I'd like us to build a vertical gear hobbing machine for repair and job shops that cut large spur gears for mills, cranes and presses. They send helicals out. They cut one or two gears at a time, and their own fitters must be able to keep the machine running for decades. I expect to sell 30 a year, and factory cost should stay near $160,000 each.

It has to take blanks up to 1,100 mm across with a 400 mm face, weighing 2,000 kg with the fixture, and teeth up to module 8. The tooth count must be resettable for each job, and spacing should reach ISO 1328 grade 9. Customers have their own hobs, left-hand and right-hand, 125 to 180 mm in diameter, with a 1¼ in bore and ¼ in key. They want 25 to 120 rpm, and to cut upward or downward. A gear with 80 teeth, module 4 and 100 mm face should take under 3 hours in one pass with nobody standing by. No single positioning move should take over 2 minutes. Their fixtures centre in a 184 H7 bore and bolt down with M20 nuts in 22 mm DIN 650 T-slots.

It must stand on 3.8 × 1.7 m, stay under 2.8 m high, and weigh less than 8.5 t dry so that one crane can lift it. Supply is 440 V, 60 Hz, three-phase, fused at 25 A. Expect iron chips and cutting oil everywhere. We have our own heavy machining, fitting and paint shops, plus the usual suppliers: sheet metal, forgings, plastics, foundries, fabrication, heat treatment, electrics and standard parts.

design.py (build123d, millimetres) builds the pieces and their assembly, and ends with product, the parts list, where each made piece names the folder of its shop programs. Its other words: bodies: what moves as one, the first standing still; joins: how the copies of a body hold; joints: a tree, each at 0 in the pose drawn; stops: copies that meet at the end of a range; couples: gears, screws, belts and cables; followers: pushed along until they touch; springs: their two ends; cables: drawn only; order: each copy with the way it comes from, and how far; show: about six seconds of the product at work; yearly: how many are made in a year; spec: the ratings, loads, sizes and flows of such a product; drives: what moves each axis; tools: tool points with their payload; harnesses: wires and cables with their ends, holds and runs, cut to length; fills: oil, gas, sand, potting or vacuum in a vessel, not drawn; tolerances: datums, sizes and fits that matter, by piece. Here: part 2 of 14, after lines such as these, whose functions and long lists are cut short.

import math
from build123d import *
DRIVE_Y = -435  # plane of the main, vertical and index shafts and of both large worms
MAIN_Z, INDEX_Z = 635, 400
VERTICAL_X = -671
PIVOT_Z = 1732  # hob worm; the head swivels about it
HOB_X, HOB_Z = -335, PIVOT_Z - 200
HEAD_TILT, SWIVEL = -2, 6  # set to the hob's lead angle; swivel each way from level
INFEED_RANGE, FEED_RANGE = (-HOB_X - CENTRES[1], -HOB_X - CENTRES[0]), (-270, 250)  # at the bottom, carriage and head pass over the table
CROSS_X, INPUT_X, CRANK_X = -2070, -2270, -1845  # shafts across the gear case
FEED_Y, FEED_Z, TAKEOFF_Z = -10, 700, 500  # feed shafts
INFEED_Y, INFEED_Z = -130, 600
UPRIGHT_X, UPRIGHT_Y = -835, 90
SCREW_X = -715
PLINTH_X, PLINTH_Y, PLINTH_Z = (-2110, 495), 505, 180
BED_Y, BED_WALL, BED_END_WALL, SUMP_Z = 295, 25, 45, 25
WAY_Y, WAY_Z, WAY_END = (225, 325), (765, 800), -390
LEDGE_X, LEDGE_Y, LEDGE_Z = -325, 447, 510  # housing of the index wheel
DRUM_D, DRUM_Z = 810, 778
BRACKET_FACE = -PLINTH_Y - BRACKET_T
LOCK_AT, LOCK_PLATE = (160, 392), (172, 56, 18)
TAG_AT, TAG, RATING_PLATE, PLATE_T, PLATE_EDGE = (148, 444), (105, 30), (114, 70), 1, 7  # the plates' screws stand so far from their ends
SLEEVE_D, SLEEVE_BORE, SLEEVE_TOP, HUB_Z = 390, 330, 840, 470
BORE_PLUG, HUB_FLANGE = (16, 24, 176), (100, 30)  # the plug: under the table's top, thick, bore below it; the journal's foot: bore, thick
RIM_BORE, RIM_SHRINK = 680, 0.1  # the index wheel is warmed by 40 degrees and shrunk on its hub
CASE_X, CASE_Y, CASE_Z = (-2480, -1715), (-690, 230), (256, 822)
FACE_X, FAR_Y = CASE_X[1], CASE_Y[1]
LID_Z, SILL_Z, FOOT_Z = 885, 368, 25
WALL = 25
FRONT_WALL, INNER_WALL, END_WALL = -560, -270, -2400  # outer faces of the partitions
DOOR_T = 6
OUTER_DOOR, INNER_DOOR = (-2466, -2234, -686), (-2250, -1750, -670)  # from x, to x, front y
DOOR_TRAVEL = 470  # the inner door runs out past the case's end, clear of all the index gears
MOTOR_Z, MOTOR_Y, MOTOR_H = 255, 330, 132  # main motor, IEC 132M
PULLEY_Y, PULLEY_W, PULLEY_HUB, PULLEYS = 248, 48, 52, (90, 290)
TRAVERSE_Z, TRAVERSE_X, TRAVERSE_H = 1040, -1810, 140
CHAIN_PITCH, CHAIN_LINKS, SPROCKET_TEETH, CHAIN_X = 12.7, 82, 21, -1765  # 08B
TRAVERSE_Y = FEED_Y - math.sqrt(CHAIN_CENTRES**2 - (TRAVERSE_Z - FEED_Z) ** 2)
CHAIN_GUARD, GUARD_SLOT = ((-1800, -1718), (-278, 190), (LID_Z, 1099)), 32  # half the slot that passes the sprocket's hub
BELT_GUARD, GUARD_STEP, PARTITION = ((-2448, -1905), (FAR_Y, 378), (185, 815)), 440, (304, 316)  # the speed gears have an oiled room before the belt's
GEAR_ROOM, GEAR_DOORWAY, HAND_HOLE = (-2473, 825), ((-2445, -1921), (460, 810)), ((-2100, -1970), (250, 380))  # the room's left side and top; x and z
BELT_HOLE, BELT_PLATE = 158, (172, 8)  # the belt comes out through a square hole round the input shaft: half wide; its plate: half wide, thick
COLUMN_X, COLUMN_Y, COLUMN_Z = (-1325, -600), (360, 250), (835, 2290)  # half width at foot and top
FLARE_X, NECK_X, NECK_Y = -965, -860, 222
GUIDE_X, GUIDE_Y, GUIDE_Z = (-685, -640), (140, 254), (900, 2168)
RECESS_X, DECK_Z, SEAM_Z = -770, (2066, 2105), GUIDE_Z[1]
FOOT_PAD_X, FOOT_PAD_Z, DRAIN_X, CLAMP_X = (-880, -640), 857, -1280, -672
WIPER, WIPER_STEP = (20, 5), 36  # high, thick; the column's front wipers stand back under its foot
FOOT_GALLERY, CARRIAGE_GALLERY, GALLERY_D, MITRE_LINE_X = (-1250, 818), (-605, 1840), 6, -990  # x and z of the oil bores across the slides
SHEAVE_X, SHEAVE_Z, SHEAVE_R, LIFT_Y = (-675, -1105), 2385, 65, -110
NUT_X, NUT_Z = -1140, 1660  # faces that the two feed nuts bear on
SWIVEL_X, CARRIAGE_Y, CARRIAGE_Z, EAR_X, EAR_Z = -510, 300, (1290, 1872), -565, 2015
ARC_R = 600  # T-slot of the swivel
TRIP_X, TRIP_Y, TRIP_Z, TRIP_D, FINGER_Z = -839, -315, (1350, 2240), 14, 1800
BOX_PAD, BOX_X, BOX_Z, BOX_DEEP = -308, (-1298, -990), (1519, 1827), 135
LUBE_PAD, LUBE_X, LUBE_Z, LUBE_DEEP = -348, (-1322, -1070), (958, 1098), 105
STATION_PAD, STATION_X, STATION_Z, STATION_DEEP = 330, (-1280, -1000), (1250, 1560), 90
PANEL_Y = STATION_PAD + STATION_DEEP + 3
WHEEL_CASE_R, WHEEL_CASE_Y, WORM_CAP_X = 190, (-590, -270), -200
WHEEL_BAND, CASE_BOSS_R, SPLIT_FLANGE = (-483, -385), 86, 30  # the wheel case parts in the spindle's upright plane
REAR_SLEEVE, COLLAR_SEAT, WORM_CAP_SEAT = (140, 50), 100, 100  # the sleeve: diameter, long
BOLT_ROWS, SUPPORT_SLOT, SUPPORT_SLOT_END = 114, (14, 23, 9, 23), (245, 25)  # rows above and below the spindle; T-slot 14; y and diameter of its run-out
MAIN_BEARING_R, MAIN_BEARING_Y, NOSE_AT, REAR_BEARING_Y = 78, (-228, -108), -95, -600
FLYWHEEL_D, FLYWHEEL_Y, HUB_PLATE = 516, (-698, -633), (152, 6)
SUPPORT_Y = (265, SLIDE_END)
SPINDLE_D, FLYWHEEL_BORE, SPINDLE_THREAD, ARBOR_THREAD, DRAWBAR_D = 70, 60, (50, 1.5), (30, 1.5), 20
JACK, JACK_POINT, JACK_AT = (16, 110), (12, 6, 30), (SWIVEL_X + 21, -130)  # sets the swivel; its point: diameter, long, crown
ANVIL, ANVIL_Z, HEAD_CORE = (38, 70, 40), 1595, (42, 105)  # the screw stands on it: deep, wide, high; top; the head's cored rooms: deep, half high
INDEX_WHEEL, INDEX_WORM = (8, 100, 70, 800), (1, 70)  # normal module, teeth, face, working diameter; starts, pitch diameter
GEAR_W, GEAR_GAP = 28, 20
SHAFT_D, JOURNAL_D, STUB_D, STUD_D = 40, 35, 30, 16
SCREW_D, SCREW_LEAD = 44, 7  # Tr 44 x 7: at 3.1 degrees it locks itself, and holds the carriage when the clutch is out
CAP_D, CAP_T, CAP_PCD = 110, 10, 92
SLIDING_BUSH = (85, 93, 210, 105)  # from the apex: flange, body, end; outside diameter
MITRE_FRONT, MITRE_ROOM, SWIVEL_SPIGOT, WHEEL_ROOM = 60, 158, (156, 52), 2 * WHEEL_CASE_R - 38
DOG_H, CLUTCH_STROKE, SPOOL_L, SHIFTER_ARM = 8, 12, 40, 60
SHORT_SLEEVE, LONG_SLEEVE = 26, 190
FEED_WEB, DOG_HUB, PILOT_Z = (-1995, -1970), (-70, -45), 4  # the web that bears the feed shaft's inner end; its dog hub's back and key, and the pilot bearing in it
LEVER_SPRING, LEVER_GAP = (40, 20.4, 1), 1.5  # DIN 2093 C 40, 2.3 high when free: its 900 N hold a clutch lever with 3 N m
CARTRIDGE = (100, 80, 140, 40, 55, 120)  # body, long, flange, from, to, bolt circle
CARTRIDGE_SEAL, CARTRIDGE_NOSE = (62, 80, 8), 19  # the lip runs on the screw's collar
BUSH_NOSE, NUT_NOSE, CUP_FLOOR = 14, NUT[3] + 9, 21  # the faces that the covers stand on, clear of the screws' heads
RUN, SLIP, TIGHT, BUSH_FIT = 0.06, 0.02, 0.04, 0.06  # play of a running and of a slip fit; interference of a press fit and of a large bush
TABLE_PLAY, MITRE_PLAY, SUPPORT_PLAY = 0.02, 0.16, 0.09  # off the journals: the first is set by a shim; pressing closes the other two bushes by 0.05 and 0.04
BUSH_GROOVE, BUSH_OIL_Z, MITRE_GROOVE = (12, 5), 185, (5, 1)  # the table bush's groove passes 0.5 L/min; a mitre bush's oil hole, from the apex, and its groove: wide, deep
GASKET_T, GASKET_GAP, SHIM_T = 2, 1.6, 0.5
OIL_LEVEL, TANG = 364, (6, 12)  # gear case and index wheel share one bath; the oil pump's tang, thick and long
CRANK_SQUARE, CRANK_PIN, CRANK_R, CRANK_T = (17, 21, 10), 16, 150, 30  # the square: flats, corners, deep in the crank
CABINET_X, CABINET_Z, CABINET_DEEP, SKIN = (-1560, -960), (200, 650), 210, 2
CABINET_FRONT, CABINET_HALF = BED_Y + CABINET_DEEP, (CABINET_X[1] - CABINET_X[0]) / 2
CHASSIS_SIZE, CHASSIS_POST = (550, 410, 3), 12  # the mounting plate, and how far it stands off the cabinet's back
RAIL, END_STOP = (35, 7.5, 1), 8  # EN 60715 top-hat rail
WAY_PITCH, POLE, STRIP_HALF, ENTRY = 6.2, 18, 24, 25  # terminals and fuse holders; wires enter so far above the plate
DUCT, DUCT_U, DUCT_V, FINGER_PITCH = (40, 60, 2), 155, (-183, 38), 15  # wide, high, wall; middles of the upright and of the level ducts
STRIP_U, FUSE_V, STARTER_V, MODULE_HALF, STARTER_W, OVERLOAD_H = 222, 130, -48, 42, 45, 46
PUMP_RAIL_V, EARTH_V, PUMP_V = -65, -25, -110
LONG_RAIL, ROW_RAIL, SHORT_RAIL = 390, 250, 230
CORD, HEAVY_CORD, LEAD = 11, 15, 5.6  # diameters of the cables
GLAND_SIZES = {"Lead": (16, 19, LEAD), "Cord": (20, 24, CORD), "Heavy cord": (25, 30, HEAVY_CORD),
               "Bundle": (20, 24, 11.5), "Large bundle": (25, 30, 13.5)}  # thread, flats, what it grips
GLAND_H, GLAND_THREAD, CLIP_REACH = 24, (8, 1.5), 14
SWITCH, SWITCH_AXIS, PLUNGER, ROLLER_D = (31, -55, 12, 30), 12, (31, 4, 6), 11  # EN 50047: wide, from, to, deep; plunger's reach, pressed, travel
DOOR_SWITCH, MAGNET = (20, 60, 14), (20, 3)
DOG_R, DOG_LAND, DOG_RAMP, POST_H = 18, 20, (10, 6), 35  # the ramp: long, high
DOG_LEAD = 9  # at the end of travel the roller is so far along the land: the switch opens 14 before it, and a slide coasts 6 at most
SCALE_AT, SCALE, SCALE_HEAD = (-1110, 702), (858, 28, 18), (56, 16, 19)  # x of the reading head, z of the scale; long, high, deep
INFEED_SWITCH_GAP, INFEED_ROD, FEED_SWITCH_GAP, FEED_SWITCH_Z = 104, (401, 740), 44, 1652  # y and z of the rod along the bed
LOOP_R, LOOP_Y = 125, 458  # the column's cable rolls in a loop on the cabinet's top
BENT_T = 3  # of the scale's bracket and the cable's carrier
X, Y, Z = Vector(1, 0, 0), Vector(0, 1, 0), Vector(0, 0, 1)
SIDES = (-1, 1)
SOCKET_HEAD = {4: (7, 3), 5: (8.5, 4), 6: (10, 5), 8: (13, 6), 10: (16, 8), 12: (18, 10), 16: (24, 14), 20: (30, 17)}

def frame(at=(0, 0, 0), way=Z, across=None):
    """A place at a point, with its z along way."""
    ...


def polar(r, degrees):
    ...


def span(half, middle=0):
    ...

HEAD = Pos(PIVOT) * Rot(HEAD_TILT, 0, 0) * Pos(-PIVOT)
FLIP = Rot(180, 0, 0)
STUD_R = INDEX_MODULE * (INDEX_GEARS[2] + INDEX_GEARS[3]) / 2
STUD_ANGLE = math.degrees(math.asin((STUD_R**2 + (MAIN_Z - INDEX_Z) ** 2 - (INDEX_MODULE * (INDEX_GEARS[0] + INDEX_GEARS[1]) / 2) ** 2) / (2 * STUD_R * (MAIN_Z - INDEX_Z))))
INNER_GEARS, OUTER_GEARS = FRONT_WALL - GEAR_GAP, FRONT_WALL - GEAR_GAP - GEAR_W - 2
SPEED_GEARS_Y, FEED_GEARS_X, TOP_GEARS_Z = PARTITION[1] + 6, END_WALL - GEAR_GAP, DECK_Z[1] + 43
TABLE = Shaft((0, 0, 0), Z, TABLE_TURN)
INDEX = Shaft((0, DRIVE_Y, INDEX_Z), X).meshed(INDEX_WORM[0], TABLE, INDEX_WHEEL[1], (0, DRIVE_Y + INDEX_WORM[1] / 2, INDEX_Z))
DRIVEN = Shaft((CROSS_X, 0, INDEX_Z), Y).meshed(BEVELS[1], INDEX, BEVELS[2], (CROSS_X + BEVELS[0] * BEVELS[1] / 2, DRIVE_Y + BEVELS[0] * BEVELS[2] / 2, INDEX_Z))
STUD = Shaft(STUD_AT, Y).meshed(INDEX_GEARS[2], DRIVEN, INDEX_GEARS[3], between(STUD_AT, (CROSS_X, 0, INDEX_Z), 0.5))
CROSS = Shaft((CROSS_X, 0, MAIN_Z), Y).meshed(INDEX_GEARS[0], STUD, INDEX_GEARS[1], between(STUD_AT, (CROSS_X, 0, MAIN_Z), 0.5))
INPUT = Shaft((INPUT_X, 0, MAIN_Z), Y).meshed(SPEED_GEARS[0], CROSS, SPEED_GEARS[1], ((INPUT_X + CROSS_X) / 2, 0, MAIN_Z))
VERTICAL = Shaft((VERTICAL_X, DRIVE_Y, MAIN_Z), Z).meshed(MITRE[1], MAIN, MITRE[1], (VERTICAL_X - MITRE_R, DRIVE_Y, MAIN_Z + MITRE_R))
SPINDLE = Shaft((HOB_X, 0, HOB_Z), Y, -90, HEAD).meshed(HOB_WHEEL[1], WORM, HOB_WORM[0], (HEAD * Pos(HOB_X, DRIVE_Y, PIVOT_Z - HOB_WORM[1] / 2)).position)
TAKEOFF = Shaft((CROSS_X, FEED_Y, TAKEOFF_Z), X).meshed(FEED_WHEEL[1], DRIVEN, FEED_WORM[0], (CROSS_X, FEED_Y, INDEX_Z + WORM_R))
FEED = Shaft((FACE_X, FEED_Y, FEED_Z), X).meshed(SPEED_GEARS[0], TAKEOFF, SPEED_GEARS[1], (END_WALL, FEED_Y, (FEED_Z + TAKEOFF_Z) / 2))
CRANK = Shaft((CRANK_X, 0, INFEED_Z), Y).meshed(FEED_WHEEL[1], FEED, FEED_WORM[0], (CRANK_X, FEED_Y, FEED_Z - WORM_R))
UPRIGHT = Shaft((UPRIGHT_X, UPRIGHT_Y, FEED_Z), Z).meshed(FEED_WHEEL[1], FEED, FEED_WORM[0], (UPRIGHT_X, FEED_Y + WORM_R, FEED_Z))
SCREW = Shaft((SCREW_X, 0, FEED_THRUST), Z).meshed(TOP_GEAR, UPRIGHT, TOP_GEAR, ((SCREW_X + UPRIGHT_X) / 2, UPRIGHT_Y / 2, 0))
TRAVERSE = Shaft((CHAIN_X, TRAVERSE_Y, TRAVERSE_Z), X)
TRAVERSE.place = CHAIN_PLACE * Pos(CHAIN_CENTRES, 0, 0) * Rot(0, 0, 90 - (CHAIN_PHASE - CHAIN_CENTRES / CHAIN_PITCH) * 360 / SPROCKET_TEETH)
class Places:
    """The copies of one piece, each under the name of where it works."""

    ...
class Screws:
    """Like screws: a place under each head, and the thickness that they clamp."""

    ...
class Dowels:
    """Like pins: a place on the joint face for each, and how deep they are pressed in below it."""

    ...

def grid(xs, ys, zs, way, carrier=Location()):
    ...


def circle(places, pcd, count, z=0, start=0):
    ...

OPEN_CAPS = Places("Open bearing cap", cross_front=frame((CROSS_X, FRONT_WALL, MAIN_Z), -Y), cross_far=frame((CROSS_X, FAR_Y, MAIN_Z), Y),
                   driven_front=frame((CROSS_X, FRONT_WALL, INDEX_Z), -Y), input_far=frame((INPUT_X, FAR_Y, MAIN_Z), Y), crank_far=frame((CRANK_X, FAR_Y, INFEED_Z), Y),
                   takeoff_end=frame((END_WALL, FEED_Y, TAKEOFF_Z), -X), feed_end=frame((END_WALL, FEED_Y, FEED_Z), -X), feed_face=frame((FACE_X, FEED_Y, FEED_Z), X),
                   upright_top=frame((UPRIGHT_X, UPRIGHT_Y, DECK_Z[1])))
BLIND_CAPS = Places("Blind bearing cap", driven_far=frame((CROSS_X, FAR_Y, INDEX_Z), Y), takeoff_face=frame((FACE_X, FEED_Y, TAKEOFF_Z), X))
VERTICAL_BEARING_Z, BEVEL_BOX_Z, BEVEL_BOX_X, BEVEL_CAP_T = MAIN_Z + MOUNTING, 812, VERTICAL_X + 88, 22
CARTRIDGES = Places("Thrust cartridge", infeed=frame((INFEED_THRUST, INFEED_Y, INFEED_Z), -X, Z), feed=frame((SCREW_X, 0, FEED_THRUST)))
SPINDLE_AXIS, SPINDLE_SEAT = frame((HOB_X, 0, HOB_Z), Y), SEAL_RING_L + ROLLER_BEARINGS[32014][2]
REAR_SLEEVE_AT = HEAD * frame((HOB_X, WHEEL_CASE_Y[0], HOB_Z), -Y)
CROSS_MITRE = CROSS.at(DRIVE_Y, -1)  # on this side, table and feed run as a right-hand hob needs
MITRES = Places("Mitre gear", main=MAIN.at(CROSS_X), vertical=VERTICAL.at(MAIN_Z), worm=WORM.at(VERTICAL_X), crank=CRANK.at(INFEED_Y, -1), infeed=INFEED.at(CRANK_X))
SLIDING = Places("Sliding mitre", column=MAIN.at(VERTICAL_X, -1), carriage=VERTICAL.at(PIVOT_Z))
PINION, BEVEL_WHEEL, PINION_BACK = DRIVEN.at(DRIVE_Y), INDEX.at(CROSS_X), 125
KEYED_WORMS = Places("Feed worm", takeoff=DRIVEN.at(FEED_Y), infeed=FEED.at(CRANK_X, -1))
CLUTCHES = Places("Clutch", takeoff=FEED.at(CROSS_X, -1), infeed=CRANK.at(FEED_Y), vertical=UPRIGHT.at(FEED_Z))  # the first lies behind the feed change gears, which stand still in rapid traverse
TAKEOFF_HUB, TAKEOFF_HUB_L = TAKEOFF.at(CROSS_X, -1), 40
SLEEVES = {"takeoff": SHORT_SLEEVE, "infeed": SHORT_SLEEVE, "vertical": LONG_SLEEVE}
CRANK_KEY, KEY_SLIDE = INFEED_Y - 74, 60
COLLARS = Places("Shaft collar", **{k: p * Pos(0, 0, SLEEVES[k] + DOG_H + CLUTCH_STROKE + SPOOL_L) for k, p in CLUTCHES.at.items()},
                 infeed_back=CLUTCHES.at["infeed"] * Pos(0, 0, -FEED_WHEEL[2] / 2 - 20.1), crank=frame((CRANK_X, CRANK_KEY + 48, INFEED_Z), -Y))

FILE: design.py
GROOVE, SHIFTER_SWING = DOG_H + (SPOOL_L + CLUTCH_STROKE) / 2, math.degrees(math.asin(CLUTCH_STROKE / 2 / SHIFTER_ARM))
SHIFTERS = Places("Shifter", takeoff=frame((CROSS_X - SHORT_SLEEVE - GROOVE, FEED_Y + SHIFTER_ARM, FEED_Z), Z, -Y) * Rot(0, 0, -SHIFTER_SWING),
                  infeed=frame((CRANK_X - SHIFTER_ARM, FEED_Y + SHORT_SLEEVE + GROOVE, INFEED_Z)) * Rot(0, 0, SHIFTER_SWING),
                  vertical=frame((UPRIGHT_X - SHIFTER_ARM, UPRIGHT_Y, FEED_Z + LONG_SLEEVE + GROOVE), Y) * Rot(0, 0, SHIFTER_SWING))
ARM_Z, SHIFTER_TOPS = (41, 56), {"takeoff": LID_Z + 5 - FEED_Z, "infeed": LID_Z + 5 - INFEED_Z, "vertical": LID_Z + 5 - INFEED_Z}
LEVERS = Places("Clutch lever", **{k: p * Pos(0, 0, SHIFTER_TOPS[k] + LEVER_GAP) for k, p in SHIFTERS.at.items()})
STUBS = Places("Change gear", index_driver=CROSS.at(OUTER_GEARS, -1), index_driven=DRIVEN.at(INNER_GEARS, -1), speed_driver=INPUT.at(SPEED_GEARS_Y), speed_driven=CROSS.at(SPEED_GEARS_Y),
               feed_driver=TAKEOFF.at(FEED_GEARS_X, -1), feed_driven=FEED.at(FEED_GEARS_X, -1), top=UPRIGHT.at(TOP_GEARS_Z))
SPLINED = ("speed_driver", "speed_driven", "feed_driver", "feed_driven")
STUB_KEYS = Places("Change gear key", **{k: p * Pos(0, 0, GEAR_W / 2) for k, p in (STUBS.at | dict(stud_inner=STUD.at(INNER_GEARS, -1), stud_outer=STUD.at(OUTER_GEARS, -1))).items() if k not in SPLINED})
MUFF_L, MUFF_AT = 116, {"case": -1472, "worm": LEDGE_X - 80, "feed": FACE_X + 80}
MUFFS = Places("Muff coupling", case=INDEX.at(MUFF_AT["case"]), worm=INDEX.at(MUFF_AT["worm"]))
FEED_MUFF = FEED.at(MUFF_AT["feed"])
FEED_SPROCKET, MOTOR_SPROCKET = FEED.at(CHAIN_X, -1), TRAVERSE.at(CHAIN_X, -1)
HUB_KEY, HUB_SCREW = 81, 93  # from a bevel gear's apex
HUB_KEYS = Places("Hub key", cross=CROSS_MITRE * Pos(0, 0, HUB_KEY), **{k: p * Pos(0, 0, HUB_KEY) for k, p in MITRES.at.items() if k != "crank"},
                  pinion=PINION * Pos(0, 0, PINION_BACK - 28), bevel=BEVEL_WHEEL * Pos(0, 0, HUB_KEY),
                  **{f"{k}_worm": p for k, p in KEYED_WORMS.at.items()}, sprocket=FEED_SPROCKET * Pos(0, 0, 18), screw=SCREW.at(TOP_GEARS_Z + 20),
                  **{f"{k}_{end}": p * Pos(0, 0, s * MUFF_L / 4) for k, p in MUFFS.at.items() for end, s in (("left", -1), ("right", 1))}, takeoff_hub=TAKEOFF_HUB * Pos(0, 0, 13))
SPOOL_KEYS = Places("Feather key", **{k: p * Pos(0, 0, SLEEVES[k] + 28.1) for k, p in CLUTCHES.at.items()}, crank=CRANK.at(CRANK_KEY))
LONG_KEYS = Places("Pulley key", pulley=INPUT.at(PULLEY_Y + PULLEY_W / 2), muff_left=FEED_MUFF * Pos(0, 0, -MUFF_L / 4), muff_right=FEED_MUFF * Pos(0, 0, MUFF_L / 4),
                   dog_hub=CLUTCHES.at["takeoff"] * Pos(0, 0, DOG_HUB[1]))
DIAL_Y, DIAL, DIAL_TICKS, TICK = FAR_Y + GEAR_GAP, (108, 22), 10 * SCREW_LEAD, (10, 1.5, 0.5)  # a tick is 0.1 of infeed: long, wide, deep
DIAL_INDEX = frame((CRANK_X, FAR_Y, INFEED_Z + DIAL[0] / 2 + 8), Y, Z)
CRANK_Y = DIAL_Y + 205
HAND_CRANK = min((CRANK.at(CRANK_Y) * Rot(0, 0, 90 * k) for k in range(4)), key=lambda place: Plane(place).x_dir.Z)
TRIP_BRACKETS = Places("Trip bracket", lower=Pos(TRIP_X, TRIP_Y, TRIP_Z[0] + 28), upper=Pos(TRIP_X, TRIP_Y, TRIP_Z[1] - 20))
TRIP_DOGS = Places("Trip dog", lower=Pos(TRIP_X, TRIP_Y, FINGER_Z + FEED_RANGE[0] - 10) * FLIP, upper=Pos(TRIP_X, TRIP_Y, FINGER_Z + FEED_RANGE[1] + 30) * FLIP)
FLYWHEEL_NUT = SPINDLE.at(FLYWHEEL_Y[0], -1) * Rot(0, 0, -30)
JACK_Z = PIVOT_Z + (ANVIL_Z + JACK_POINT[2] - PIVOT_Z - polar(JACK_AT[1] - DRIVE_Y, HEAD_TILT)[1]) / polar(1, HEAD_TILT)[0] - JACK_POINT[2]
SWIVEL_SCREW, SWIVEL_ANVIL = HEAD * Pos(*JACK_AT, JACK_Z), frame((SWIVEL_X, JACK_AT[1], ANVIL_Z - ANVIL[2] / 2), X)
LIFT_ANCHOR = (SHEAVE_X[0] + SHEAVE_R, LIFT_Y, EAR_Z + 12)


def grub(place, z, d=SHAFT_D):
    return place * frame((0, d / 2 + 10, z), Y)


SET_SCREWS = Places("Set screw", cross=grub(CROSS_MITRE, HUB_SCREW), **{k: grub(p, HUB_SCREW) for k, p in MITRES.at.items() if k != "vertical"}, pinion=grub(PINION, PINION_BACK - 12), bevel=grub(BEVEL_WHEEL, HUB_SCREW),
                    **{f"{k}_collar": grub(p, 10) for k, p in COLLARS.at.items()},
                    **{k: grub(p, SLIDING_BUSH[2] + 10.1, 90 - MITRE_PLAY) for k, p in SLIDING.at.items()}, sprocket=grub(FEED_SPROCKET, 24), motor_sprocket=grub(MOTOR_SPROCKET, 24, 28),
                    **{f"{k}_muff": grub(p, s * MUFF_L / 4) for (k, p), s in zip(MUFFS.at.items(), (1, 1))},
                    dial=grub(CRANK.at(DIAL_Y), 34, STUB_D), takeoff_hub=grub(TAKEOFF_HUB, TAKEOFF_HUB_L - 12),
                    flywheel=grub(FLYWHEEL_NUT, 13, SPINDLE_THREAD[0]), rear_sleeve=grub(REAR_SLEEVE_AT * Rot(0, 0, -90), -30, REAR_SLEEVE[0] - SLIP),
                    **{f"{k}_dog": grub(p, 10, TRIP_D) for k, p in TRIP_DOGS.at.items()}, **{f"{k}_bracket": grub(p * FLIP, 0, TRIP_D) for k, p in TRIP_BRACKETS.at.items()})
DOG_SCREW, WORM_SCREW_Z = (12, 5.5, 4), 43  # ISO 4028 M8: long; its point, which stands in a hole in the shaft: diameter, long
DOG_SCREWS = Places("Dog screw", **{k: p * frame((0, side * (d / 2 - DOG_SCREW[2]), z), Y * side) for k, p, z, d, side in (
    *[(f"{k}_worm", p, WORM_SCREW_Z, SHAFT_D, -1) for k, p in KEYED_WORMS.at.items()], ("muff_left", FEED_MUFF, -MUFF_L / 4, STUB_D, 1), ("muff_right", FEED_MUFF, MUFF_L / 4, STUB_D, 1),
    ("dog_hub", CLUTCHES.at["takeoff"], DOG_HUB[1], STUB_D, -1))})
FEED_NUTS = Places("Feed nut", infeed=frame((NUT_X, INFEED_Y, INFEED_Z), X), feed=frame((SCREW_X, 0, NUT_Z), -Z))
WORM_BOX = (span(85, UPRIGHT_X), (FEED_Y - 62, UPRIGHT_Y + 85), (FEED_Z - 62, WAY_Z[1]))
WORM_BUSHES = Places("Sliding worm bush", rear=frame((WORM_BOX[0][0], FEED_Y, FEED_Z), -X), front=frame((WORM_BOX[0][1], FEED_Y, FEED_Z), X))
FRONT_SPIRALS = Places("Front spiral cover", spline=WORM_BUSHES.at["front"] * Pos(0, 0, BUSH_NOSE), screw=FEED_NUTS.at["infeed"] * Pos(0, 0, NUT_NOSE))
REAR_SPIRAL, COVER_CUP = WORM_BUSHES.at["rear"] * Pos(0, 0, BUSH_NOSE), OPEN_CAPS.at["feed_face"]
FRONT_SPIRAL_L, REAR_SPIRAL_L = 334, REAR_SPIRAL.position.X - FACE_X - CUP_FLOOR  # over the column's travel, 63 to 710 and 384 to 1032
WING_R, WING_Z = 100, (PIVOT_Z - 97, PIVOT_Z + SLIDING_BUSH[2])
BOX_COVERS = Places("Mitre box cover", column=frame((BEVEL_BOX_X, DRIVE_Y, MAIN_Z), X), carriage=frame((VERTICAL_X, DRIVE_Y, WING_Z[0]), -Z))
BEVEL_NOSE = frame((VERTICAL_X - SLIDING_BUSH[1], DRIVE_Y, MAIN_Z), -X)
QUADRANT = frame((CROSS_X, FRONT_WALL, INDEX_Z), -Y) * Rot(0, 0, STUD_ANGLE)
QUADRANT_T, QUADRANT_SWING, QUADRANT_CLAMP = 16, 15, (150, 75)  # clamp bolt: radius and angle
# The two reversing idlers are parked out of mesh
# For a left-hand hob the quadrant is swung back 5 degrees, and its idler set 77.5 along the slot, between the gears of 30 and 60.
# To feed the other way, a pair of 94 teeth or fewer is fitted, and the feed quadrant is swung up until its idler meshes with both.
INDEX_IDLER, IDLER_SLOT = Pos(335, 60) * Rot(0, 0, -43), 95
FEED_QUADRANT, FEED_IDLER, FEED_IDLER_TEETH = frame((END_WALL, FEED_Y, TAKEOFF_Z), -X) * Rot(0, 0, -38), Pos(140, 0), 18
STUD_FEET = Places("Stud", **{k: place * Pos(0, 0, QUADRANT_T) for k, place in dict(gears=QUADRANT * Pos(STUD_R, 0), index=QUADRANT * INDEX_IDLER, feed=FEED_QUADRANT * FEED_IDLER).items()})
IDLERS = {k: STUD_FEET.at[k] * Pos(0, 0, GEAR_GAP - QUADRANT_T) for k in ("index", "feed")}
STUB_KEYS.at["idler"] = IDLERS["index"] * Pos(0, 0, INNER_GEARS - OUTER_GEARS + GEAR_W / 2)
FEED_DOOR, SPEED_DOOR = (350, 480), (558, 372)  # wide from the hinge, high
HINGE_OUT, HINGE_UP = 14, 70
DOORS = Places("Door", feed=frame((CASE_X[0] - HINGE_OUT, FEED_Y + 185, 335), Z, -Y), speed=frame((GEAR_ROOM[0] + 4, BELT_GUARD[1][1] + HINGE_OUT, 449), Z, X))
DOOR_SIZES, DOOR_OUT = {"feed": FEED_DOOR, "speed": SPEED_DOOR}, {"feed": -1, "speed": 1}
HINGES = [p * Pos(0, 0, z) for k, p in DOORS.at.items() for z in (HINGE_UP, DOOR_SIZES[k][1] - HINGE_UP - 30)]
LATCH_IN, LATCH_BOSS, LATCH_GRIP, LATCH_THREAD = 45, 20, 30.2, (22, 1.5)
LATCH_UP = {"feed": FEED_DOOR[1] / 2, "speed": SPEED_DOOR[1] - 60}  # their catches clear the largest change gears
LATCHES = Places("Door latch", **{k: p * frame((DOOR_SIZES[k][0] - LATCH_IN, DOOR_OUT[k] * (LATCH_BOSS - HINGE_OUT), LATCH_UP[k]), Y * DOOR_OUT[k]) for k, p in DOORS.at.items()})
LATCHES.at["cabinet"] = frame((CABINET_X[1] + 1 - LATCH_IN, CABINET_FRONT + SKIN, sum(CABINET_Z) / 2), Y)
SIDE_SLOPE = (COLUMN_Y[0] - COLUMN_Y[1]) / (COLUMN_Z[1] - COLUMN_Z[0])
RATING_PLATES = [frame((-1052, (z - COLUMN_Z[0]) * SIDE_SLOPE - COLUMN_Y[0], z), Vector(0, -1, SIDE_SLOPE).normalized()) for z in (1288, 1208)]
SCREW_HOUSING = [(RECESS_X, -92), (SCREW_X + 92, -92, 80), (SCREW_X + 92, GUIDE_Y[0] - 12, 15), (RECESS_X, GUIDE_Y[0] - 12)]
TOP_PLATE = frame((SCREW_HOUSING[1][0], 75, (SEAM_Z + COLUMN_Z[1]) / 2), X, Z)
NAME_PAD, NAME_PAD_Z = (144, 76, 3), (2400, 535)  # cast on the cap and on the bed's end, and left blank: wide, high, proud
COLUMN_HOLE, COLUMN_HOLE_AT, COVER_RIM = (160, 120), (-1100, 940), 18  # a hand reaches the vertical clutch's shifter through it: wide, high; x, z
COLUMN_COVER = frame((COLUMN_HOLE_AT[0], COLUMN_Y[0] - (COLUMN_HOLE_AT[1] - COLUMN_Z[0]) * SIDE_SLOPE, COLUMN_HOLE_AT[1]), Vector(0, 1, SIDE_SLOPE).normalized())
TAG_PLACE = frame((TAG_AT[0], BRACKET_FACE, TAG_AT[1]), -Y)
PUMP_AT = (-560, 400, PLINTH_Z + 8)
PUMP = Pos(PUMP_AT) * Rot(0, 0, 180)
VALVE, VALVE_L, HOSE_END_L = PUMP * frame((70, 0, 29), X, Z), 64, 55
VALVE_STEM = VALVE * frame((0, 0, 28), X, Z)
HOSE_CLIPS = [frame((COLUMN_X[0], y, z), -X) * Rot(0, 0, 118) for y, z in ((-225, 1770), (225, 1500))]
SIGHT_GLASSES = [*grid([VERTICAL_X], [DRIVE_Y - WING_R], [PIVOT_Z + 30, PIVOT_Z - 38], -Y), frame((-1405, -BED_Y - 8, 690), -Y), frame((-1830, FAR_Y, OIL_LEVEL), Y)]
OIL_INLET, OIL_OUTLET = Rot(0, 0, -99) * frame((DRUM_D / 2, 0, DRUM_Z + 38), X), Pos(-1775, -420, LID_Z - 1)  # of the table's ring way; of the gear case
OIL_ELBOWS = Places("Oil elbow", table=OIL_INLET * Rot(0, 0, 90), lid=OIL_OUTLET * Rot(0, 0, 180), inside=OIL_OUTLET * Pos(0, 0, -WALL) * FLIP,
                    foot=frame((FOOT_GALLERY[0], 1 - COLUMN_Y[0], FOOT_GALLERY[1]), -Y, -X), riser=frame((FOOT_GALLERY[0], COLUMN_Y[0] - 1, FOOT_GALLERY[1]), Y, -Z),
                    carriage=frame((VERTICAL_X - WING_R + 1, -372, CARRIAGE_GALLERY[1]), -X, Y), drain=frame((DRAIN_X, 1 - COLUMN_Y[0], FOOT_GALLERY[1]), -Y, Z),
                    mitre=frame((MITRE_LINE_X, 1 - COLUMN_Y[0], FOOT_GALLERY[1]), -Y, -X))
TUBE_HOLES = ((FOOT_GALLERY[0], 920), (-840, 1640), (-1235, 1845))  # x and z at which the carriage's oil lines enter and leave the column
FOOT_GROOVES = [((FOOT_GALLERY[0], s * (WAY_Y[0] + 18), WAY_Z[1]), (COLUMN_X[1] - 110, s * (WAY_Y[1] - 18), WAY_Z[1])) for s in SIDES]
GUIDE_GROOVES = [((GUIDE_X[1], s * (GUIDE_Y[1] - 18), CARRIAGE_GALLERY[1]), (GUIDE_X[1], s * (GUIDE_Y[0] + 18), CARRIAGE_Z[0] + 110)) for s in SIDES]
METERS = Places("Meter unit", screw=Pos(FOOT_GALLERY[0], INFEED_Y, WAY_Z[1]), worm_box=Pos(UPRIGHT_X, FEED_Y, WAY_Z[1]),
                **{f"{slide}_{k}": frame(start, into) for slide, grooves, into in (("foot", FOOT_GROOVES, Z), ("guide", GUIDE_GROOVES, X)) for k, (start, _) in enumerate(grooves)})
COLUMN_WIPERS = [frame((x, s * sum(WAY_Y) / 2, WAY_Z[1]), X * out, Y * out) for x, out in ((COLUMN_X[0], -1), (COLUMN_X[1] - WIPER_STEP, 1)) for s in SIDES]
CARRIAGE_WIPERS = [frame((GUIDE_X[1], s * sum(GUIDE_Y) / 2, z), Z * out, -Y * out) for z, out in ((CARRIAGE_Z[0], -1), (EAR_Z, 1)) for s in SIDES]
COVER_PORT = Pos(0, 58, 8)  # fills the bevel box, and drains the carriage's mitre room
SMALL_PLUGS = Places("Small oil plug", **{k: p * COVER_PORT for k, p in BOX_COVERS.at.items()}, gallery=frame((CARRIAGE_GALLERY[0], CARRIAGE_Y - 1, CARRIAGE_GALLERY[1]), Y),
                     head=HEAD * SPINDLE_AXIS * Rot(0, 0, 60) * frame((WHEEL_CASE_R - 1, 0, DRIVE_Y), X),
                     worm_box=frame((COLUMN_X[0] + 1, FEED_Y, FOOT_GALLERY[1]), -X), gutter=Rot(0, 0, 180) * Pos(0, 0, 30) * OIL_INLET)
SUPPORT_R, NIPPLE_THREAD = 68, (8, 1)
NIPPLE = frame((0, -SUPPORT_R, SUPPORT_Y[0] + 20), -Y)  # on top of the outboard support
BEARING_OILER = frame((0, -MAIN_BEARING_R - 1, MAIN_BEARING_Y[1] - 58), -Y)  # on top of the main bearing; its taper thread seals
MITRE_OILER, TOP_NIPPLE = frame((VERTICAL_X - WING_R, DRIVE_Y, PIVOT_Z + BUSH_OIL_Z), -X), Pos(VERTICAL_X, DRIVE_Y, COLUMN_Z[1] + 66)
NOSE_OILER = Pos(VERTICAL_X - BUSH_OIL_Z, DRIVE_Y, MAIN_Z + 67)  # over the groove round the column's mitre bush
GREASE_GROOVE = (-18, -4, 2)  # round the rear sleeve: from, to, deep
REAR_NIPPLE = REAR_SLEEVE_AT * frame((CASE_BOSS_R - 1, 0, GREASE_GROOVE[0] + 4), X)
LEVEL_TAG, LEVEL_TAG_ANGLE = (54, 14), 19  # on a pad over the head's oil cup, so far under the spindle's level
LEVEL_TAG_AT = HEAD * Pos(HOB_X, DRIVE_Y, HOB_Z) * Rot(0, LEVEL_TAG_ANGLE, 0) * frame((WHEEL_CASE_R + 1, 0, 0), X, Y)
CARTRIDGE_NIPPLE = frame((CARTRIDGE[0] / 2 - 1, 0, (CARTRIDGE_SEAL[2] - CARTRIDGE_NOSE) / 2), X)  # between seal and bearings
JUNCTION = frame((EAR_X, -250, 1936), X)  # shares the oil between feed nut, main bearing and mitre bush
RETURN_FITTINGS = Places("Return fitting", case=frame((-1787, -420, CASE_Z[0] + 1), -Z), bed=frame((LEDGE_X + 1, -374, OIL_LEVEL - 14), -X))
PLUGS = Places("Oil plug", fill=Pos(-2250, 100, LID_Z - 1), case=frame((-1830, FAR_Y, CASE_Z[0] + 32), Y), bath=frame((0, LEDGE_Y - 1, PLINTH_Z + 24), Y),
               sump=frame((-800, PLINTH_Y - 1, SUMP_Z + 12), Y), carriage=frame((VERTICAL_X - WING_R + 1, DRIVE_Y, PIVOT_Z + 30), -X),
               head=HEAD * Pos(HOB_X - 80, DRIVE_Y, PIVOT_Z + 71))
OIL_GAUGE = HEAD * frame((HOB_X + 168, DRIVE_Y, HOB_Z - 118), X, Z)
OIL_PUMP, OIL_PUMP_L = frame((INPUT_X, FRONT_WALL, MAIN_Z), -Y), 110
PUMP_TAIL = FRONT_WALL + OIL_PUMP_L + 15  # the input shaft's end
SUCTION, DELIVERY = (OIL_PUMP * frame((0, s * 30, 30 - OIL_PUMP_L), Y * s) for s in SIDES)
OIL_OUTLETS = [DELIVERY * Pos(18 * k - 36, 0, 140) for k in range(5)]
SWIVEL_SPOTS = [(DRIVE_Y + math.sqrt(ARC_R**2 - (HOB_Z + dz - PIVOT_Z) ** 2), HOB_Z + dz) for dz in span(BOLT_ROWS)]
FLANGE_R, FLANGE_BOLTS = 112, (118, 15)

BOX_FRONT, BOX_HINGE = BOX_PAD - BOX_DEEP, 6
TIMERS = Places("Timer", pause=frame((BOX_X[0] + 86, BOX_FRONT - SKIN, BOX_Z[1] - 102), -Y), dwell=frame((BOX_X[0] + 196, BOX_FRONT - SKIN, BOX_Z[1] - 102), -Y))
TIMER_DEEP, TIMER_GLANDS_X = 80, (BOX_X[0] + 62, BOX_X[1] - 85)
LUBE_FRONT = LUBE_PAD - LUBE_DEEP
PRESSURE_LEAD = frame((LUBE_X[0] + 116, LUBE_FRONT + 50, LUBE_Z[1] + 204), (X + Z).normalized())

# ---------------------------------------------------------------- places of the electrics
BUTTONS = Places("Push button", **{name: frame((STATION_X[0] + 50 + 55 * (k // 2), PANEL_Y, STATION_Z[1] - 52 - 100 * (k % 2)), Y) * Rot(0, 0, 180 * (k % 2))
                                   for k, name in enumerate(("pump_start", "pump_stop", "back", "ahead", "start", "stop"))})
STOP_BUTTON = frame((STATION_X[1] - 55, PANEL_Y, STATION_Z[1] - 52), Y)
CAPS = {k: caps(k) for caps in (Places(f"{name} button", **{k: BUTTONS.at[k] for k in keys}) for name, keys in
                                (("Start", ("pump_start", "start")), ("Stop", ("pump_stop", "stop")), ("Traverse", ("back", "ahead")))) for k in caps.at}
READOUT_Z = (1610, 1760)
READOUT_LEAD, READOUT_SOCKET = frame((STATION_X[0] + 77, STATION_PAD + 25, READOUT_Z[0]), -Z), frame((STATION_X[0] + 10, STATION_PAD + 20, READOUT_Z[0] + 90), -X, Z)
CHASSIS = frame((sum(CABINET_X) / 2, BED_Y + SKIN + CHASSIS_POST + CHASSIS_SIZE[2], sum(CABINET_Z) / 2), Y, -X)  # u to the operator's right, v up
RAILS = {"field": CHASSIS * Pos(STRIP_U, 0) * Rot(0, 0, 90), "pump": CHASSIS * Pos(-STRIP_U, PUMP_RAIL_V) * Rot(0, 0, -90), "fuses": CHASSIS * Pos(0, FUSE_V), "starters": CHASSIS * Pos(0, STARTER_V),
         "station": frame((sum(STATION_X) / 2, STATION_PAD + 8, STATION_Z[0] + 88), Y, -X), "timers": frame((sum(BOX_X) / 2 - 10, BOX_PAD - SKIN, BOX_Z[0] + 85), -Y)}  # cables come from -y
RAIL_LENGTHS = dict(field=LONG_RAIL, fuses=ROW_RAIL, starters=ROW_RAIL, pump=SHORT_RAIL, station=SHORT_RAIL, timers=SHORT_RAIL)
FUSE_ROW = {name: RAILS["fuses"] * Pos(POLE * poles, 0) for name, poles in (("Isolator", -4), ("Main fuses", -1), ("Traverse fuses", 2), ("Control fuses", 4.5))}
STARTER_ROW = {name: RAILS["starters"] * Pos(STARTER_W * widths, 0) for name, widths in (("Pump starter", -1.5), ("Traverse starter", 0), ("Main starter", 1.5))}
END_STOPS = [RAILS[row] * Pos(s * (half + END_STOP / 2), 0) for row, half in (("fuses", 5.5 * POLE), ("starters", 2 * STARTER_W)) for s in SIDES]
TRANSFORMER = CHASSIS * Pos(-185, 135)
ISOLATOR_REACH = CABINET_FRONT + SKIN - CHASSIS.position.Y
ISOLATOR = FUSE_ROW["Isolator"] * Pos(0, 0, ISOLATOR_REACH)

STRIPS = {"supply": ("field", -160, 4), "main": ("field", -90, 4), "doors": ("field", -22, 5), "clutch": ("field", DUCT_V[1], 4), "traverse": ("field", 90, 4), "column": ("field", 152, 10),
          "pump": ("pump", PUMP_RAIL_V - PUMP_V, 4), "timers": ("station", 82, 4), "station": ("station", 26, 10), "infeed": ("station", -33, 5), "feed": ("station", -79, 5),
          "lubricator": ("timers", TIMER_GLANDS_X[0] - RAILS["timers"].position.X, 4), "box": ("timers", TIMER_GLANDS_X[1] - RAILS["timers"].position.X, 4)}  # rail, place along it, ways
STARTERS_U, FUSES_U = ([CHASSIS.position.X - place.position.X for place in row.values()] for row in (STARTER_ROW, FUSE_ROW))
DUCTS = {"Right": (CHASSIS * Pos(DUCT_U, 0) * Rot(0, 0, 90), 405), "Left": (CHASSIS * Pos(-DUCT_U, PUMP_RAIL_V) * Rot(0, 0, 90), 270),
         "Lower": (CHASSIS * Pos(0, DUCT_V[0]), 270), "Upper": (CHASSIS * Pos(0, DUCT_V[1]), 270)}
DUCT_EXITS = {"Right": ([v for rail, v, _ in STRIPS.values() if rail == "field"], DUCT_V), "Left": ([DUCT_V[1] - PUMP_RAIL_V], [EARTH_V - PUMP_RAIL_V, PUMP_V - PUMP_RAIL_V]),
              "Lower": ([], STARTERS_U), "Upper": (STARTERS_U, FUSES_U)}  # along each of its two walls
STRIP_AT = {k: RAILS[rail] * Pos(u, 0) for k, (rail, u, _) in STRIPS.items()}
STRIP_KINDS = {ways: Places(f"Terminal strip {ways}", **{k: STRIP_AT[k] for k in STRIPS if STRIPS[k][2] == ways}) for ways in (4, 5, 10)}
EARTH_BLOCK = RAILS["pump"] * Pos(PUMP_RAIL_V - EARTH_V, 0)
EARTH_STUDS = Places("Earth nut", cabinet=frame((CABINET_X[1] - 60, BED_Y + 110, CABINET_Z[0] + SKIN), Z, -X), hinge=frame((CABINET_X[0] + SKIN, CABINET_FRONT - 45, CABINET_Z[0] + 110), X, Z),
                     outside=frame((CABINET_X[1], BED_Y + 90, CABINET_Z[1] - 120), X, -Y), door=frame((CABINET_X[0] + 50, CABINET_FRONT, CABINET_Z[1] - 110), -Y, -Z),
                     box=frame((BOX_X[1] - 35, BOX_PAD - SKIN, BOX_Z[0] + 190), -Y, -Z), cover=frame((BOX_X[0] + 110, BOX_FRONT, BOX_Z[1] - 35), Y, -X))  # the wire leaves along x
MAIN_MOTOR_AT, TRAVERSE_MOTOR_AT = Pos(INPUT_X, MOTOR_Y, MOTOR_Z), Pos(TRAVERSE_X, TRAVERSE_Y, TRAVERSE_Z)
BOX_SEATS = {"Main motor": MAIN_MOTOR_AT * frame((60, 110, 163), X), "Traverse motor": TRAVERSE_MOTOR_AT * Pos(-115, 155, 30), "Coolant pump": PUMP * frame((40, -78, 129), X, Z),
             "Lubricator": frame((LUBE_X[1] - 74.5, LUBE_FRONT + 39, LUBE_Z[1] + 68), Z, -X)}
STATION_DRAFT = 2


def station_wall(x, y, side):
    """A place on the station's top (1) or bottom (-1)."""
    lean, rise = polar(1, 90 - STATION_DRAFT)
    return frame((x, y, STATION_Z[side > 0] - side * (STATION_PAD + STATION_DEEP - y) * lean / rise), (0, -lean, side * rise))


def on_boss(x, z):
    """A clip's seat on the operator's side of the column."""
    return frame((x, round(COLUMN_Y[0] - (z - COLUMN_Z[0]) * SIDE_SLOPE) + 7, z), Y, -X)


def below_strip(where, far):
    return STRIP_AT[where] * frame((0, -far, ENTRY), -Y)


DOOR_SWITCHES = Places("Door switch", outer=frame((OUTER_DOOR[0] + 24, CASE_Y[0] + 45, 500), -Y), inner=frame((INNER_DOOR[1] - 50, CASE_Y[0] + 45, 770), -Y, -Z),
                       feed=frame((CASE_X[0] + 25, FEED_Y - 121, 376), -X, -Z), speed=frame((BELT_GUARD[0][1] - 70, BELT_GUARD[1][1] - 37, 485), Y, -Z))  # the lead leaves toward -y
MAGNETS = Places("Door magnet", **{k: DOOR_SWITCHES.at[k] * Pos(0, 0, gap) * FLIP for k, gap in
                                   (("outer", CASE_Y[0] + 45 - OUTER_DOOR[2] - DOOR_T), ("inner", CASE_Y[0] + 45 - INNER_DOOR[2] - DOOR_T), ("feed", 25), ("speed", 37))})
CABINET_GLANDS = {k: below_strip(k, CABINET_HALF - STRIP_U) for k in ("supply", "main", "doors", "clutch", "traverse", "column", "pump")}
STATION_GLANDS = {k: station_wall(STRIP_AT[k].position.X, STRIP_AT[k].position.Y + ENTRY, -1) for k in ("timers", "station", "infeed", "feed")}
STATION_GLANDS["readout"] = station_wall(READOUT_LEAD.position.X, READOUT_LEAD.position.Y, 1)
TIMER_GLANDS = {k: below_strip(k, RAILS["timers"].position.Z - BOX_Z[0]) for k in ("lubricator", "box")}
CASE_GLANDS = dict(index_room=frame((CASE_X[0] + 60, FRONT_WALL - 45, CASE_Z[0]), -Z), feed_room=frame((CASE_X[0] + 45, FEED_Y - 25, 325), -Z), foot=frame((PLINTH_X[0] - 60, FAR_Y, 150), Y))
GLAND_AT = CABINET_GLANDS | STATION_GLANDS | TIMER_GLANDS | CASE_GLANDS | dict(
    guard=frame((BELT_GUARD[0][1], DOOR_SWITCHES.at["speed"].position.Y + DOOR_SWITCH[2] / 2, DOOR_SWITCHES.at["speed"].position.Z), X), main_motor=BOX_SEATS["Main motor"],
    traverse_motor=BOX_SEATS["Traverse motor"], pump_motor=BOX_SEATS["Coolant pump"], oil_motor=BOX_SEATS["Lubricator"] * Pos(4, 0), pressure=BOX_SEATS["Lubricator"] * Pos(-31, 0))
GLANDS = {kind: Places(f"{kind} gland", **{k: GLAND_AT[k] for k in wheres.split()}) for kind, wheres in (
    ("Lead", "clutch readout feed_room guard"), ("Cord", "column pump timers station lubricator box pump_motor oil_motor pressure"), ("Heavy cord", "supply main traverse main_motor traverse_motor"),
    ("Bundle", "infeed feed index_room foot"), ("Large bundle", "doors"))}
GLAND_KIND = {k: kind for kind, glands in GLANDS.items() for k in glands.at}
GLAND_NUTS = {d: Places(f"Gland nut M{d}", **{k: p * Pos(0, 0, -SKIN) * FLIP for k, p in (CABINET_GLANDS | TIMER_GLANDS).items() if GLAND_SIZES[GLAND_KIND[k]][0] == d}) for d in (16, 20, 25)}
LOOP_X, CARRIER_Z = COLUMN_X[0] + 26, CABINET_Z[1] + 2 * LOOP_R + CORD + 3  # where the cable leaves the column
CLIPS = {kind: Places(f"{kind} clip", **places) for kind, places in {
    "Lead": dict(inner_1=frame((-1990, FRONT_WALL, 780), -Y, -Z), inner_2=frame((-2310, FRONT_WALL, 780), -Y, -Z), inner_3=frame((-2380, FRONT_WALL, 480), -Y, -X),
                 clutch_1=frame((-1690, BED_Y, 640), Y), clutch_2=frame((-1762, FAR_Y, 780), Y, -X), scale_1=frame((SCALE_AT[0] + CLIP_REACH, COLUMN_Y[0] + BENT_T, 790), Y, -X),
                 scale_2=on_boss(-1230, 1040), scale_3=on_boss(STATION_X[0] - 16, 1270), scale_4=on_boss(STATION_X[0] - 16, 1270) * Pos(0, 300)),
    "Cord": dict(timers_1=frame((COLUMN_X[0], -215, 1400), -X, Z), timers_2=frame((COLUMN_X[0], 230, 1130), -X, Z), station=on_boss(STRIP_AT["station"].position.X + CLIP_REACH, 1130),
                 carrier=frame((LOOP_X, LOOP_Y - CLIP_REACH, CARRIER_Z), -Z, Y), loop=frame((LOOP_X + sum(INFEED_RANGE) / 2, LOOP_Y - CLIP_REACH, CABINET_Z[1]), Z, Y),
                 cabinet=frame((CABINET_X[0] + 25, LOOP_Y - CLIP_REACH, CABINET_Z[1]), Z, Y)),
    "Heavy cord": dict(traverse_1=frame((FACE_X - 16, FAR_Y, 800), Y, -X), traverse_2=frame((FACE_X - 16, FAR_Y, 700), Y, -X), main=frame((-1930, 450, PLINTH_Z), Z, -Y)),
    "Bundle": dict(foot=frame((-2370, -300, CASE_Z[0]), -Z), feed=frame((-810, NECK_Y, 1462), Y, -X), infeed=on_boss(SCALE_AT[0] + CLIP_REACH, 1040),
                   plinth_1=frame((-2020, 392, PLINTH_Z), Z, -Y), plinth_2=frame((-1840, 392, PLINTH_Z), Z, -Y))}.items()}  # on their screws; the loop lies toward x
CLIP_AT = {k: p for clips in CLIPS.values() for k, p in clips.at.items()}
TIE_MOUNTS = Places("Tie mount", station=frame((STATION_X[1] - 28, STATION_PAD + 8, STATION_Z[0] + 180), Y), box=frame((BOX_X[0] + SKIN, BOX_FRONT + 26, BOX_Z[0] + 125), X),
                    cover=frame((BOX_X[0] + 28, BOX_FRONT, BOX_Z[1] - 62), Y))
SCALE_PLACE = frame((SCALE_AT[0] + sum(INFEED_RANGE) / 2, BED_Y, SCALE_AT[1]), Y, -X)
READING_HEAD = frame((SCALE_AT[0], BED_Y + 1, SCALE_AT[1] - (SCALE[1] + SCALE_HEAD[1]) / 2 - 1), Y, -X)
SCALE_STEP_Z, HEAD_FACE = SCALE_AT[1] + SCALE[1] / 2 + 6, BED_Y + 1 + SCALE_HEAD[2]
SWITCH_REACH = DOG_R + PLUNGER[0] - PLUNGER[1]  # from a dog's axis to its switch's screws
FEED_ROD = (sum(GUIDE_X) / 2, CARRIAGE_Y + POST_H)
LEVER_L, LEVER_TAPER = 120, (20, 11)
LEVER_FLANK = Pos(-20, LEVER_TAPER[0]) * Rot(0, 0, math.degrees(math.atan2(LEVER_TAPER[0] - LEVER_TAPER[1], LEVER_L - 8)))
LIMITS = Places("Limit switch", **{k: frame((x, INFEED_ROD[0] - SWITCH_AXIS, INFEED_ROD[1] + SWITCH_REACH), Y) for k, x in zip(("out", "in"), span(INFEED_SWITCH_GAP / 2, SCALE_AT[0]))},
                **{k: frame((FEED_ROD[0] - SWITCH_REACH, FEED_ROD[1] - SWITCH_AXIS, z), Y, Z) for k, z in zip(("up", "down"), span(FEED_SWITCH_GAP / 2, FEED_SWITCH_Z))})
CLUTCH_SWITCH = SHIFTERS.at["takeoff"] * LEVER_FLANK * Pos(-70, PLUNGER[0] - PLUNGER[1], LID_Z - FEED_Z) * Rot(0, 0, 180)
SWITCHES = LIMITS.at | {"clutch": CLUTCH_SWITCH}
DOGS = Places("Switch dog", **{k: frame((LIMITS.at[k].position.X + end, *INFEED_ROD), X * s, -Z * s) * Pos(0, 0, DOG_LEAD - DOG_LAND) for k, end, s in zip(("out", "in"), INFEED_RANGE, (1, -1))},
              **{k: frame((*FEED_ROD, LIMITS.at[k].position.Z - end), Z * s, X * s) * Pos(0, 0, DOG_LEAD - DOG_LAND) for k, end, s in zip(("down", "up"), FEED_RANGE, SIDES)})
INFEED_POSTS_X, FEED_POSTS_Z = span(SCALE[0] / 2 + 22, SCALE_PLACE.position.X), (CARRIAGE_Z[0] + 20, EAR_Z - 25)
POSTS = Places("Rod post", **{k: Pos(x, INFEED_ROD[0], INFEED_ROD[1] - POST_H) for k, x in zip(("out", "in"), INFEED_POSTS_X)},
               **{k: frame((FEED_ROD[0], CARRIAGE_Y, z), Y, Z) for k, z in zip(("up", "down"), FEED_POSTS_Z)})
POST_D, POST_STUD, ROD_OVER = 24, (10, 15), 15
SET_SCREWS.at |= {f"{k}_switch_dog": grub(p, DOG_LAND / 2, TRIP_D) for k, p in DOGS.at.items()} | {f"{k}_post": p * Pos(0, 0, POST_H + TRIP_D / 2 + 10) for k, p in POSTS.at.items()}

ALL_SCREWS, ALL_STUDS, ALL_DOWELS = [], [], []
HEX, SOCKET, BY_SIZE = "ISO4017", "ISO4762", None  # a screw, stud or dowel that serves in several places is one piece, named by its size
CAP_SCREWS = Screws(BY_SIZE, HEX, 8, 20, CAP_T, circle([*OPEN_CAPS, *BLIND_CAPS], CAP_PCD, 3, CAP_T, 90))
OIL_PUMP_SCREWS = Screws(BY_SIZE, HEX, 8, 20, CAP_T, circle([OIL_PUMP], CAP_PCD, 3, CAP_T, 90))
LATCH_SCREWS = Screws("Latch screw", HEX, 5, 10, 4, [p * Pos(0, 0, -LATCH_GRIP - 4) * FLIP for p in LATCHES])
CASE_DOWELS = Dowels(BY_SIZE, 12, 40, 20, [frame((FACE_X, y, z), -X) for y, z in ((160, 645), (-228, 440))])
BRACKET_DOWELS = Dowels("Worm bracket dowel", 16, 60, 22, [frame((x, -PLINTH_Y, z), -Y) for x, z in ((294, 479), (-205, 268))])
LOCK_PIN = Dowels("Lock pin", 16, 32, 20, [frame((291, BRACKET_FACE, LOCK_AT[1]), -Y)])
RIM_DOWELS = Dowels(BY_SIZE, 12, 40, 20, circle([TABLE.at(INDEX_Z + INDEX_WHEEL[2] / 2)], RIM_BORE + 46, 2, 0, 18))
CASE_BOLTS = Screws("Gear case bolt", SOCKET, 16, 50, WALL, grid([FACE_X - WALL], [160], [340, 560, 730], -X) + grid([FACE_X - WALL], [-228], [340, 730], -X))
LID_SCREWS = Screws("Lid screw", SOCKET, 10, 65, 50, grid([-2388, -2180, -1990, -1835], [FRONT_WALL + WALL / 2, FAR_Y - WALL / 2], [CASE_Z[1] + 50], Z))
QUILL_SCREWS = Screws("Quill screw", HEX, 10, 40, WALL, circle(grid([FACE_X - WALL], [DRIVE_Y], [MAIN_Z, INDEX_Z], -X), 165, 4, 0, 45))
CARTRIDGE_SCREWS = Screws(BY_SIZE, SOCKET, 8, 30, 15, circle([CARTRIDGES.at["infeed"] * Pos(0, 0, CARTRIDGE[3]) * FLIP, CARTRIDGES.at["feed"] * Pos(0, 0, CARTRIDGE[4])], CARTRIDGE[5], 4, 0, 45))
QUADRANT_BOLT = Screws("Quadrant bolt", HEX, 12, 30, QUADRANT_T, [place * Pos(*polar(*QUADRANT_CLAMP), QUADRANT_T) for place in (QUADRANT, FEED_QUADRANT)])
DOOR_STOP = Screws(BY_SIZE, SOCKET, 4, 6, 0, [frame((CASE_X[0] + 14 + DOOR_TRAVEL + SOCKET_HEAD[4][0] / 2, INNER_DOOR[2] + DOOR_T, CASE_Z[1] - 15), Y)])  # its head meets the end wall
SHELF_BOLTS = Screws("Motor shelf bolt", HEX, 16, 45, 20, grid([INPUT_X - 75, INPUT_X, INPUT_X + 75], [FAR_Y + 20], [65], Y))
MOTOR_BOLTS = Screws("Main motor bolt", HEX, 10, 35, 16, grid(span(108, INPUT_X), [MOTOR_Y + 89, MOTOR_Y + 267], [MOTOR_Z - MOTOR_H + 16], Z))
PULLEY_SCREW = Screws(BY_SIZE, HEX, 12, 25, 6, [frame((INPUT_X, MOTOR_Y - 86, MOTOR_Z), -Y)])
CRANK_SCREW = Screws(BY_SIZE, SOCKET, 8, 16, 2, [HAND_CRANK * Pos(0, 0, CRANK_T + 2)])
MITRE_SCREW = Screws(BY_SIZE, HEX, 12, 25, 7, [VERTICAL.at(MAIN_Z + MITRE_FRONT - 6, -1)])  # holds the gear under the vertical shaft, in locking compound
GUARD_BOLTS = Screws(BY_SIZE, HEX, 10, 25, 12, grid([BELT_GUARD[0][0] - 15, BELT_GUARD[0][1] + 15], [FAR_Y + 12], [420, 780], Y))
GUARD_DOWELS = Dowels("Belt guard dowel", 8, 24, 12, [frame((x, FAR_Y, 755), Y) for x in (BELT_GUARD[0][0] - 15, BELT_GUARD[0][1] + 15)])
HAND_HOLE_SCREWS = Screws(BY_SIZE, HEX, 6, 12, 3, grid(span(77, sum(HAND_HOLE[0]) / 2), [MOTOR_Y - 3], span(77, sum(HAND_HOLE[1]) / 2), Y))
BELT_PLATE_AT = frame((INPUT_X, PARTITION[1] - BELT_PLATE[1], MAIN_Z), Y)
BELT_PLATE_SCREWS = Screws("Belt plate screw", HEX, 5, 20, BELT_PLATE[1] + GASKET_GAP,
                           [BELT_PLATE_AT * Rot(0, 0, 90 * k) * Pos((BELT_HOLE + BELT_PLATE[0]) / 2, v, BELT_PLATE[1]) for k in range(4) for v in span(90)])
TRAVERSE_BOLTS = Screws(BY_SIZE, HEX, 10, 30, 15, grid([TRAVERSE_X - 270, TRAVERSE_X - 80], span(140, TRAVERSE_Y), [TRAVERSE_Z - TRAVERSE_H + 15], Z))
CHAIN_GUARD_BOLTS = Screws(BY_SIZE, HEX, 8, 20, 10, grid([CHAIN_GUARD[0][0] - 16], [-30, 160], [LID_Z + 10], Z))
SLOT_COVER_SCREWS = Screws(BY_SIZE, HEX, 6, 12, BENT_T, grid([CHAIN_GUARD[0][0] - 18], span(18, TRAVERSE_Y), [LID_Z + BENT_T], Z))
BEARING_BOLTS = Screws(BY_SIZE, SOCKET, 16, 70, 45, circle([Pos(0, 0, DRUM_Z + 45)], 470, 6))
HUB_BOLTS = Screws("Wheel hub bolt", SOCKET, 16, 55, HUB_FLANGE[1], circle([TABLE.at(HUB_Z + HUB_FLANGE[1])], 140, 10))  # undone down the bore, the wheel rests on the pan and the table lifts off
